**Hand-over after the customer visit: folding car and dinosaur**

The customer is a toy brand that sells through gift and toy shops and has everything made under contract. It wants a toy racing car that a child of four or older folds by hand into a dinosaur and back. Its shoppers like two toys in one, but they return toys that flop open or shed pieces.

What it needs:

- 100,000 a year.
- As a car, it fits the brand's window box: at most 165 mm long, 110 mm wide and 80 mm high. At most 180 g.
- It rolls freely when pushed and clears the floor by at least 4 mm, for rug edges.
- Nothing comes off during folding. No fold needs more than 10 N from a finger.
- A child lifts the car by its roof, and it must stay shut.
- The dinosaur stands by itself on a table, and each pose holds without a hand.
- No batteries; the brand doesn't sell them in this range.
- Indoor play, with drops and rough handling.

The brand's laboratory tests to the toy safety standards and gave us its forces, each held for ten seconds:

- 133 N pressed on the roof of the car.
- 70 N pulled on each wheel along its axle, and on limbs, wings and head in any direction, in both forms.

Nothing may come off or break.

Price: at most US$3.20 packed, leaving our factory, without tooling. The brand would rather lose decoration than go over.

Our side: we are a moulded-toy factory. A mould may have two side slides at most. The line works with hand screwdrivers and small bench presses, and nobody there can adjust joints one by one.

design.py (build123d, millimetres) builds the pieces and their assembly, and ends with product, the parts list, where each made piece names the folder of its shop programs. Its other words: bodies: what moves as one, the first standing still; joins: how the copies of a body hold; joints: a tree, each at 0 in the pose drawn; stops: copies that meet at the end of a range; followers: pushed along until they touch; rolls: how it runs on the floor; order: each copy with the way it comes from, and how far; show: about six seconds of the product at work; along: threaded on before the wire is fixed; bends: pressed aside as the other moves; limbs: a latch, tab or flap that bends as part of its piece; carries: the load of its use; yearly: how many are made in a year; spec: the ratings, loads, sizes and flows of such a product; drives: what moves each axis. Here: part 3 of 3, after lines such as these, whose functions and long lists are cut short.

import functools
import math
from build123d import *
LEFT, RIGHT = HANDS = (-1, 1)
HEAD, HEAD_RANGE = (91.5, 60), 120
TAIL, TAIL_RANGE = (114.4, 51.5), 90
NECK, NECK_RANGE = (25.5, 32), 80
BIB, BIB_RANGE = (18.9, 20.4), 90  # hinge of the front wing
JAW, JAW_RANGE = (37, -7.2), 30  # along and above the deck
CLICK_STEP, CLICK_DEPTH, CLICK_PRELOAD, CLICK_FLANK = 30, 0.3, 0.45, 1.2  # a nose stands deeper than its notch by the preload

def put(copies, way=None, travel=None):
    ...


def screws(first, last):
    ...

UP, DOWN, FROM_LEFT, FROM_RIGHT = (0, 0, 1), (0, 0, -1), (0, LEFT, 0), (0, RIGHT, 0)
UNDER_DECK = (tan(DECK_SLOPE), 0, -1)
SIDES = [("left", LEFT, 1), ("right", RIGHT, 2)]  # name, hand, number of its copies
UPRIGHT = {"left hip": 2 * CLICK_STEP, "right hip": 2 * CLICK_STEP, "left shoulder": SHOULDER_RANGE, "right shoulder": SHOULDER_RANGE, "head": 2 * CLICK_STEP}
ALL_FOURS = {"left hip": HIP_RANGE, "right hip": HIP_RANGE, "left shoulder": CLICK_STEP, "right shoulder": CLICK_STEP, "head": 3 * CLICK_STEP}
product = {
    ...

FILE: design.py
    "followers": [{"joint": "canopy catch", "between": ["Belly-1", "Neck left-1"], "toward": -1}],
    "bends": [["Tail spring-1", "Body-1"], ["Hinge leaf-1", "Front wing-1"], ["Head spring-1", "Jaw-1"],
              *[[spring, f"Neck {s}-1"] for spring in ("Hinge leaf-2", "Head spring-1") for s, _, _ in SIDES],
              *[pair for s, _, n in SIDES for pair in ([f"Shoulder leaf-{n}", f"Arm {s}-1"], [f"Hip leaf-{n}", f"Leg {s}-1"])]],
    "rolls": {"along": [-1, 0, 0], "wheels": [[f"{s} {end.lower()} wheel", f"{end} tyre-{n}"] for end in ("Front", "Rear") for s, _, n in SIDES]},
    "order": [
        put("Belly-1"), put(["Hinge leaf-1", "Hinge leaf-2"], FROM_RIGHT, 30),
        put("Front wing-1", (-1, 0, 0), 15), put("Nose pin-1", FROM_RIGHT, 45),
        {"group": "neck", "steps": [put("Neck left-1"), put("Neck right-1", FROM_RIGHT, 10), put(screws(5, 6), FROM_RIGHT, 20)]},
        put("@neck", UP, 40), put("Nose pin-2", FROM_RIGHT, 30), put("Body-1", UP, 70), put(screws(1, 4), DOWN, 45),
        {"group": "head", "steps": [put("Canopy-1"), put("Head spring-1", UNDER_DECK, 20), put("Skull-1", UNDER_DECK, 20), put(screws(7, 9), UNDER_DECK, 20),
                                    put("Jaw-1", UNDER_DECK, 15), put("Hinge pin-2", FROM_RIGHT, 25)]},
        put("@head", [-v for v in UNDER_DECK], 45), put("Hinge pin-1", FROM_RIGHT, 25),
        {"group": "tail", "steps": [put("Tail-1"), put("Tail spring-1", UP, 15), put("Screw-16", UP, 20),
                                    put("Rear wing-1", UP, 20), put(screws(10, 11), DOWN, 45)]},
        put("@tail", (1, 0, 0), 20), put("Tail pin-1", FROM_RIGHT, 55),
        # each rear wheel is pressed on while an anvil can back the leg
        *[{"group": f"{s} pod", "steps": [put(f"Thigh {s}-1"), put(f"Foot {s}-1", (0, -hand, 0), 35), put(f"Leg {s}-1", (0, -hand, 0), 25),
                                          put(screws(10 + 2 * n, 11 + 2 * n), (0, -hand, 0), 30), put(f"Rear tyre-{n}", (0, hand, 0), 25),
                                          put(f"Wheel pin-{n + 2}", (0, hand, 0), 25), put(f"Rear hub-{n}", (0, hand, 0), 10)]} for s, hand, n in SIDES],
        # ram and anvil reach the axle's head and the left sleeve's floor through the wells of the two pods
        put("Hip leaf-2", FROM_RIGHT, 30), put("@right pod", FROM_RIGHT, 30), put("Hip axle-1", FROM_RIGHT, 80),
        put("Hip leaf-1", FROM_LEFT, 30), put("@left pod", FROM_LEFT, 30),
        *[step for s, hand, n in SIDES for out in [(0, hand, 0)] for step in (
            put(f"Fuel cap-{n}", out, 15), put(f"Shoulder leaf-{n}", out, 30), put(f"Arm {s}-1", out, 30), put(f"Pivot screw-{n}", out, 35),
            put(f"Front tyre-{n}", out, 25), put(f"Wheel pin-{n}", out, 25), put(f"Front hub-{n}", out, 10))],
    ],
    "show": [
        {"move": {"roll": 120}, "seconds": 1},
        {"move": {"tail": TAIL_RANGE, "neck": NECK_RANGE}, "seconds": 1},
        {"move": {"head": UPRIGHT["head"], "left hip": UPRIGHT["left hip"], "right hip": UPRIGHT["right hip"], "front wing": BIB_RANGE}, "seconds": 1},
        {"move": UPRIGHT, "seconds": 0.7},
        {"move": ALL_FOURS, "seconds": 0.8},
        {"move": {"head": HEAD_RANGE, "jaw": JAW_RANGE}, "seconds": 0.6},
        {"move": {"head": 2 * CLICK_STEP, "jaw": 0}, "seconds": 0.6},
        {"move": {"head": ALL_FOURS["head"], "jaw": JAW_RANGE}, "seconds": 0.6},
    ],
    "drives": [],  # a child's hand works every joint; there is no motor, spring drive or circuit
    # a child leans on the car with the toy standards' test force, for ten seconds; on the dinosaur it only folds neck and head
    "carries": [{"on": ["Canopy-1"], "newtons": 133}],
    "spec": {"size": [149, 97, 69], "grams": 160,
             # toy safety: wheels and limbs stay on under a pull of 70 N, which lasts only ten seconds
             "loads": [{"on": copy, "newtons": 70, "way": [0, LEFT, 0]} for copy in ("Front tyre-1", "Rear tyre-1", "Thigh left-1")]
             + [{"on": "Front wing-1", "newtons": 70, "way": [-1, 0, 0]}, {"on": "Rear wing-1", "newtons": 70, "way": [1, 0, 0]}]},
}
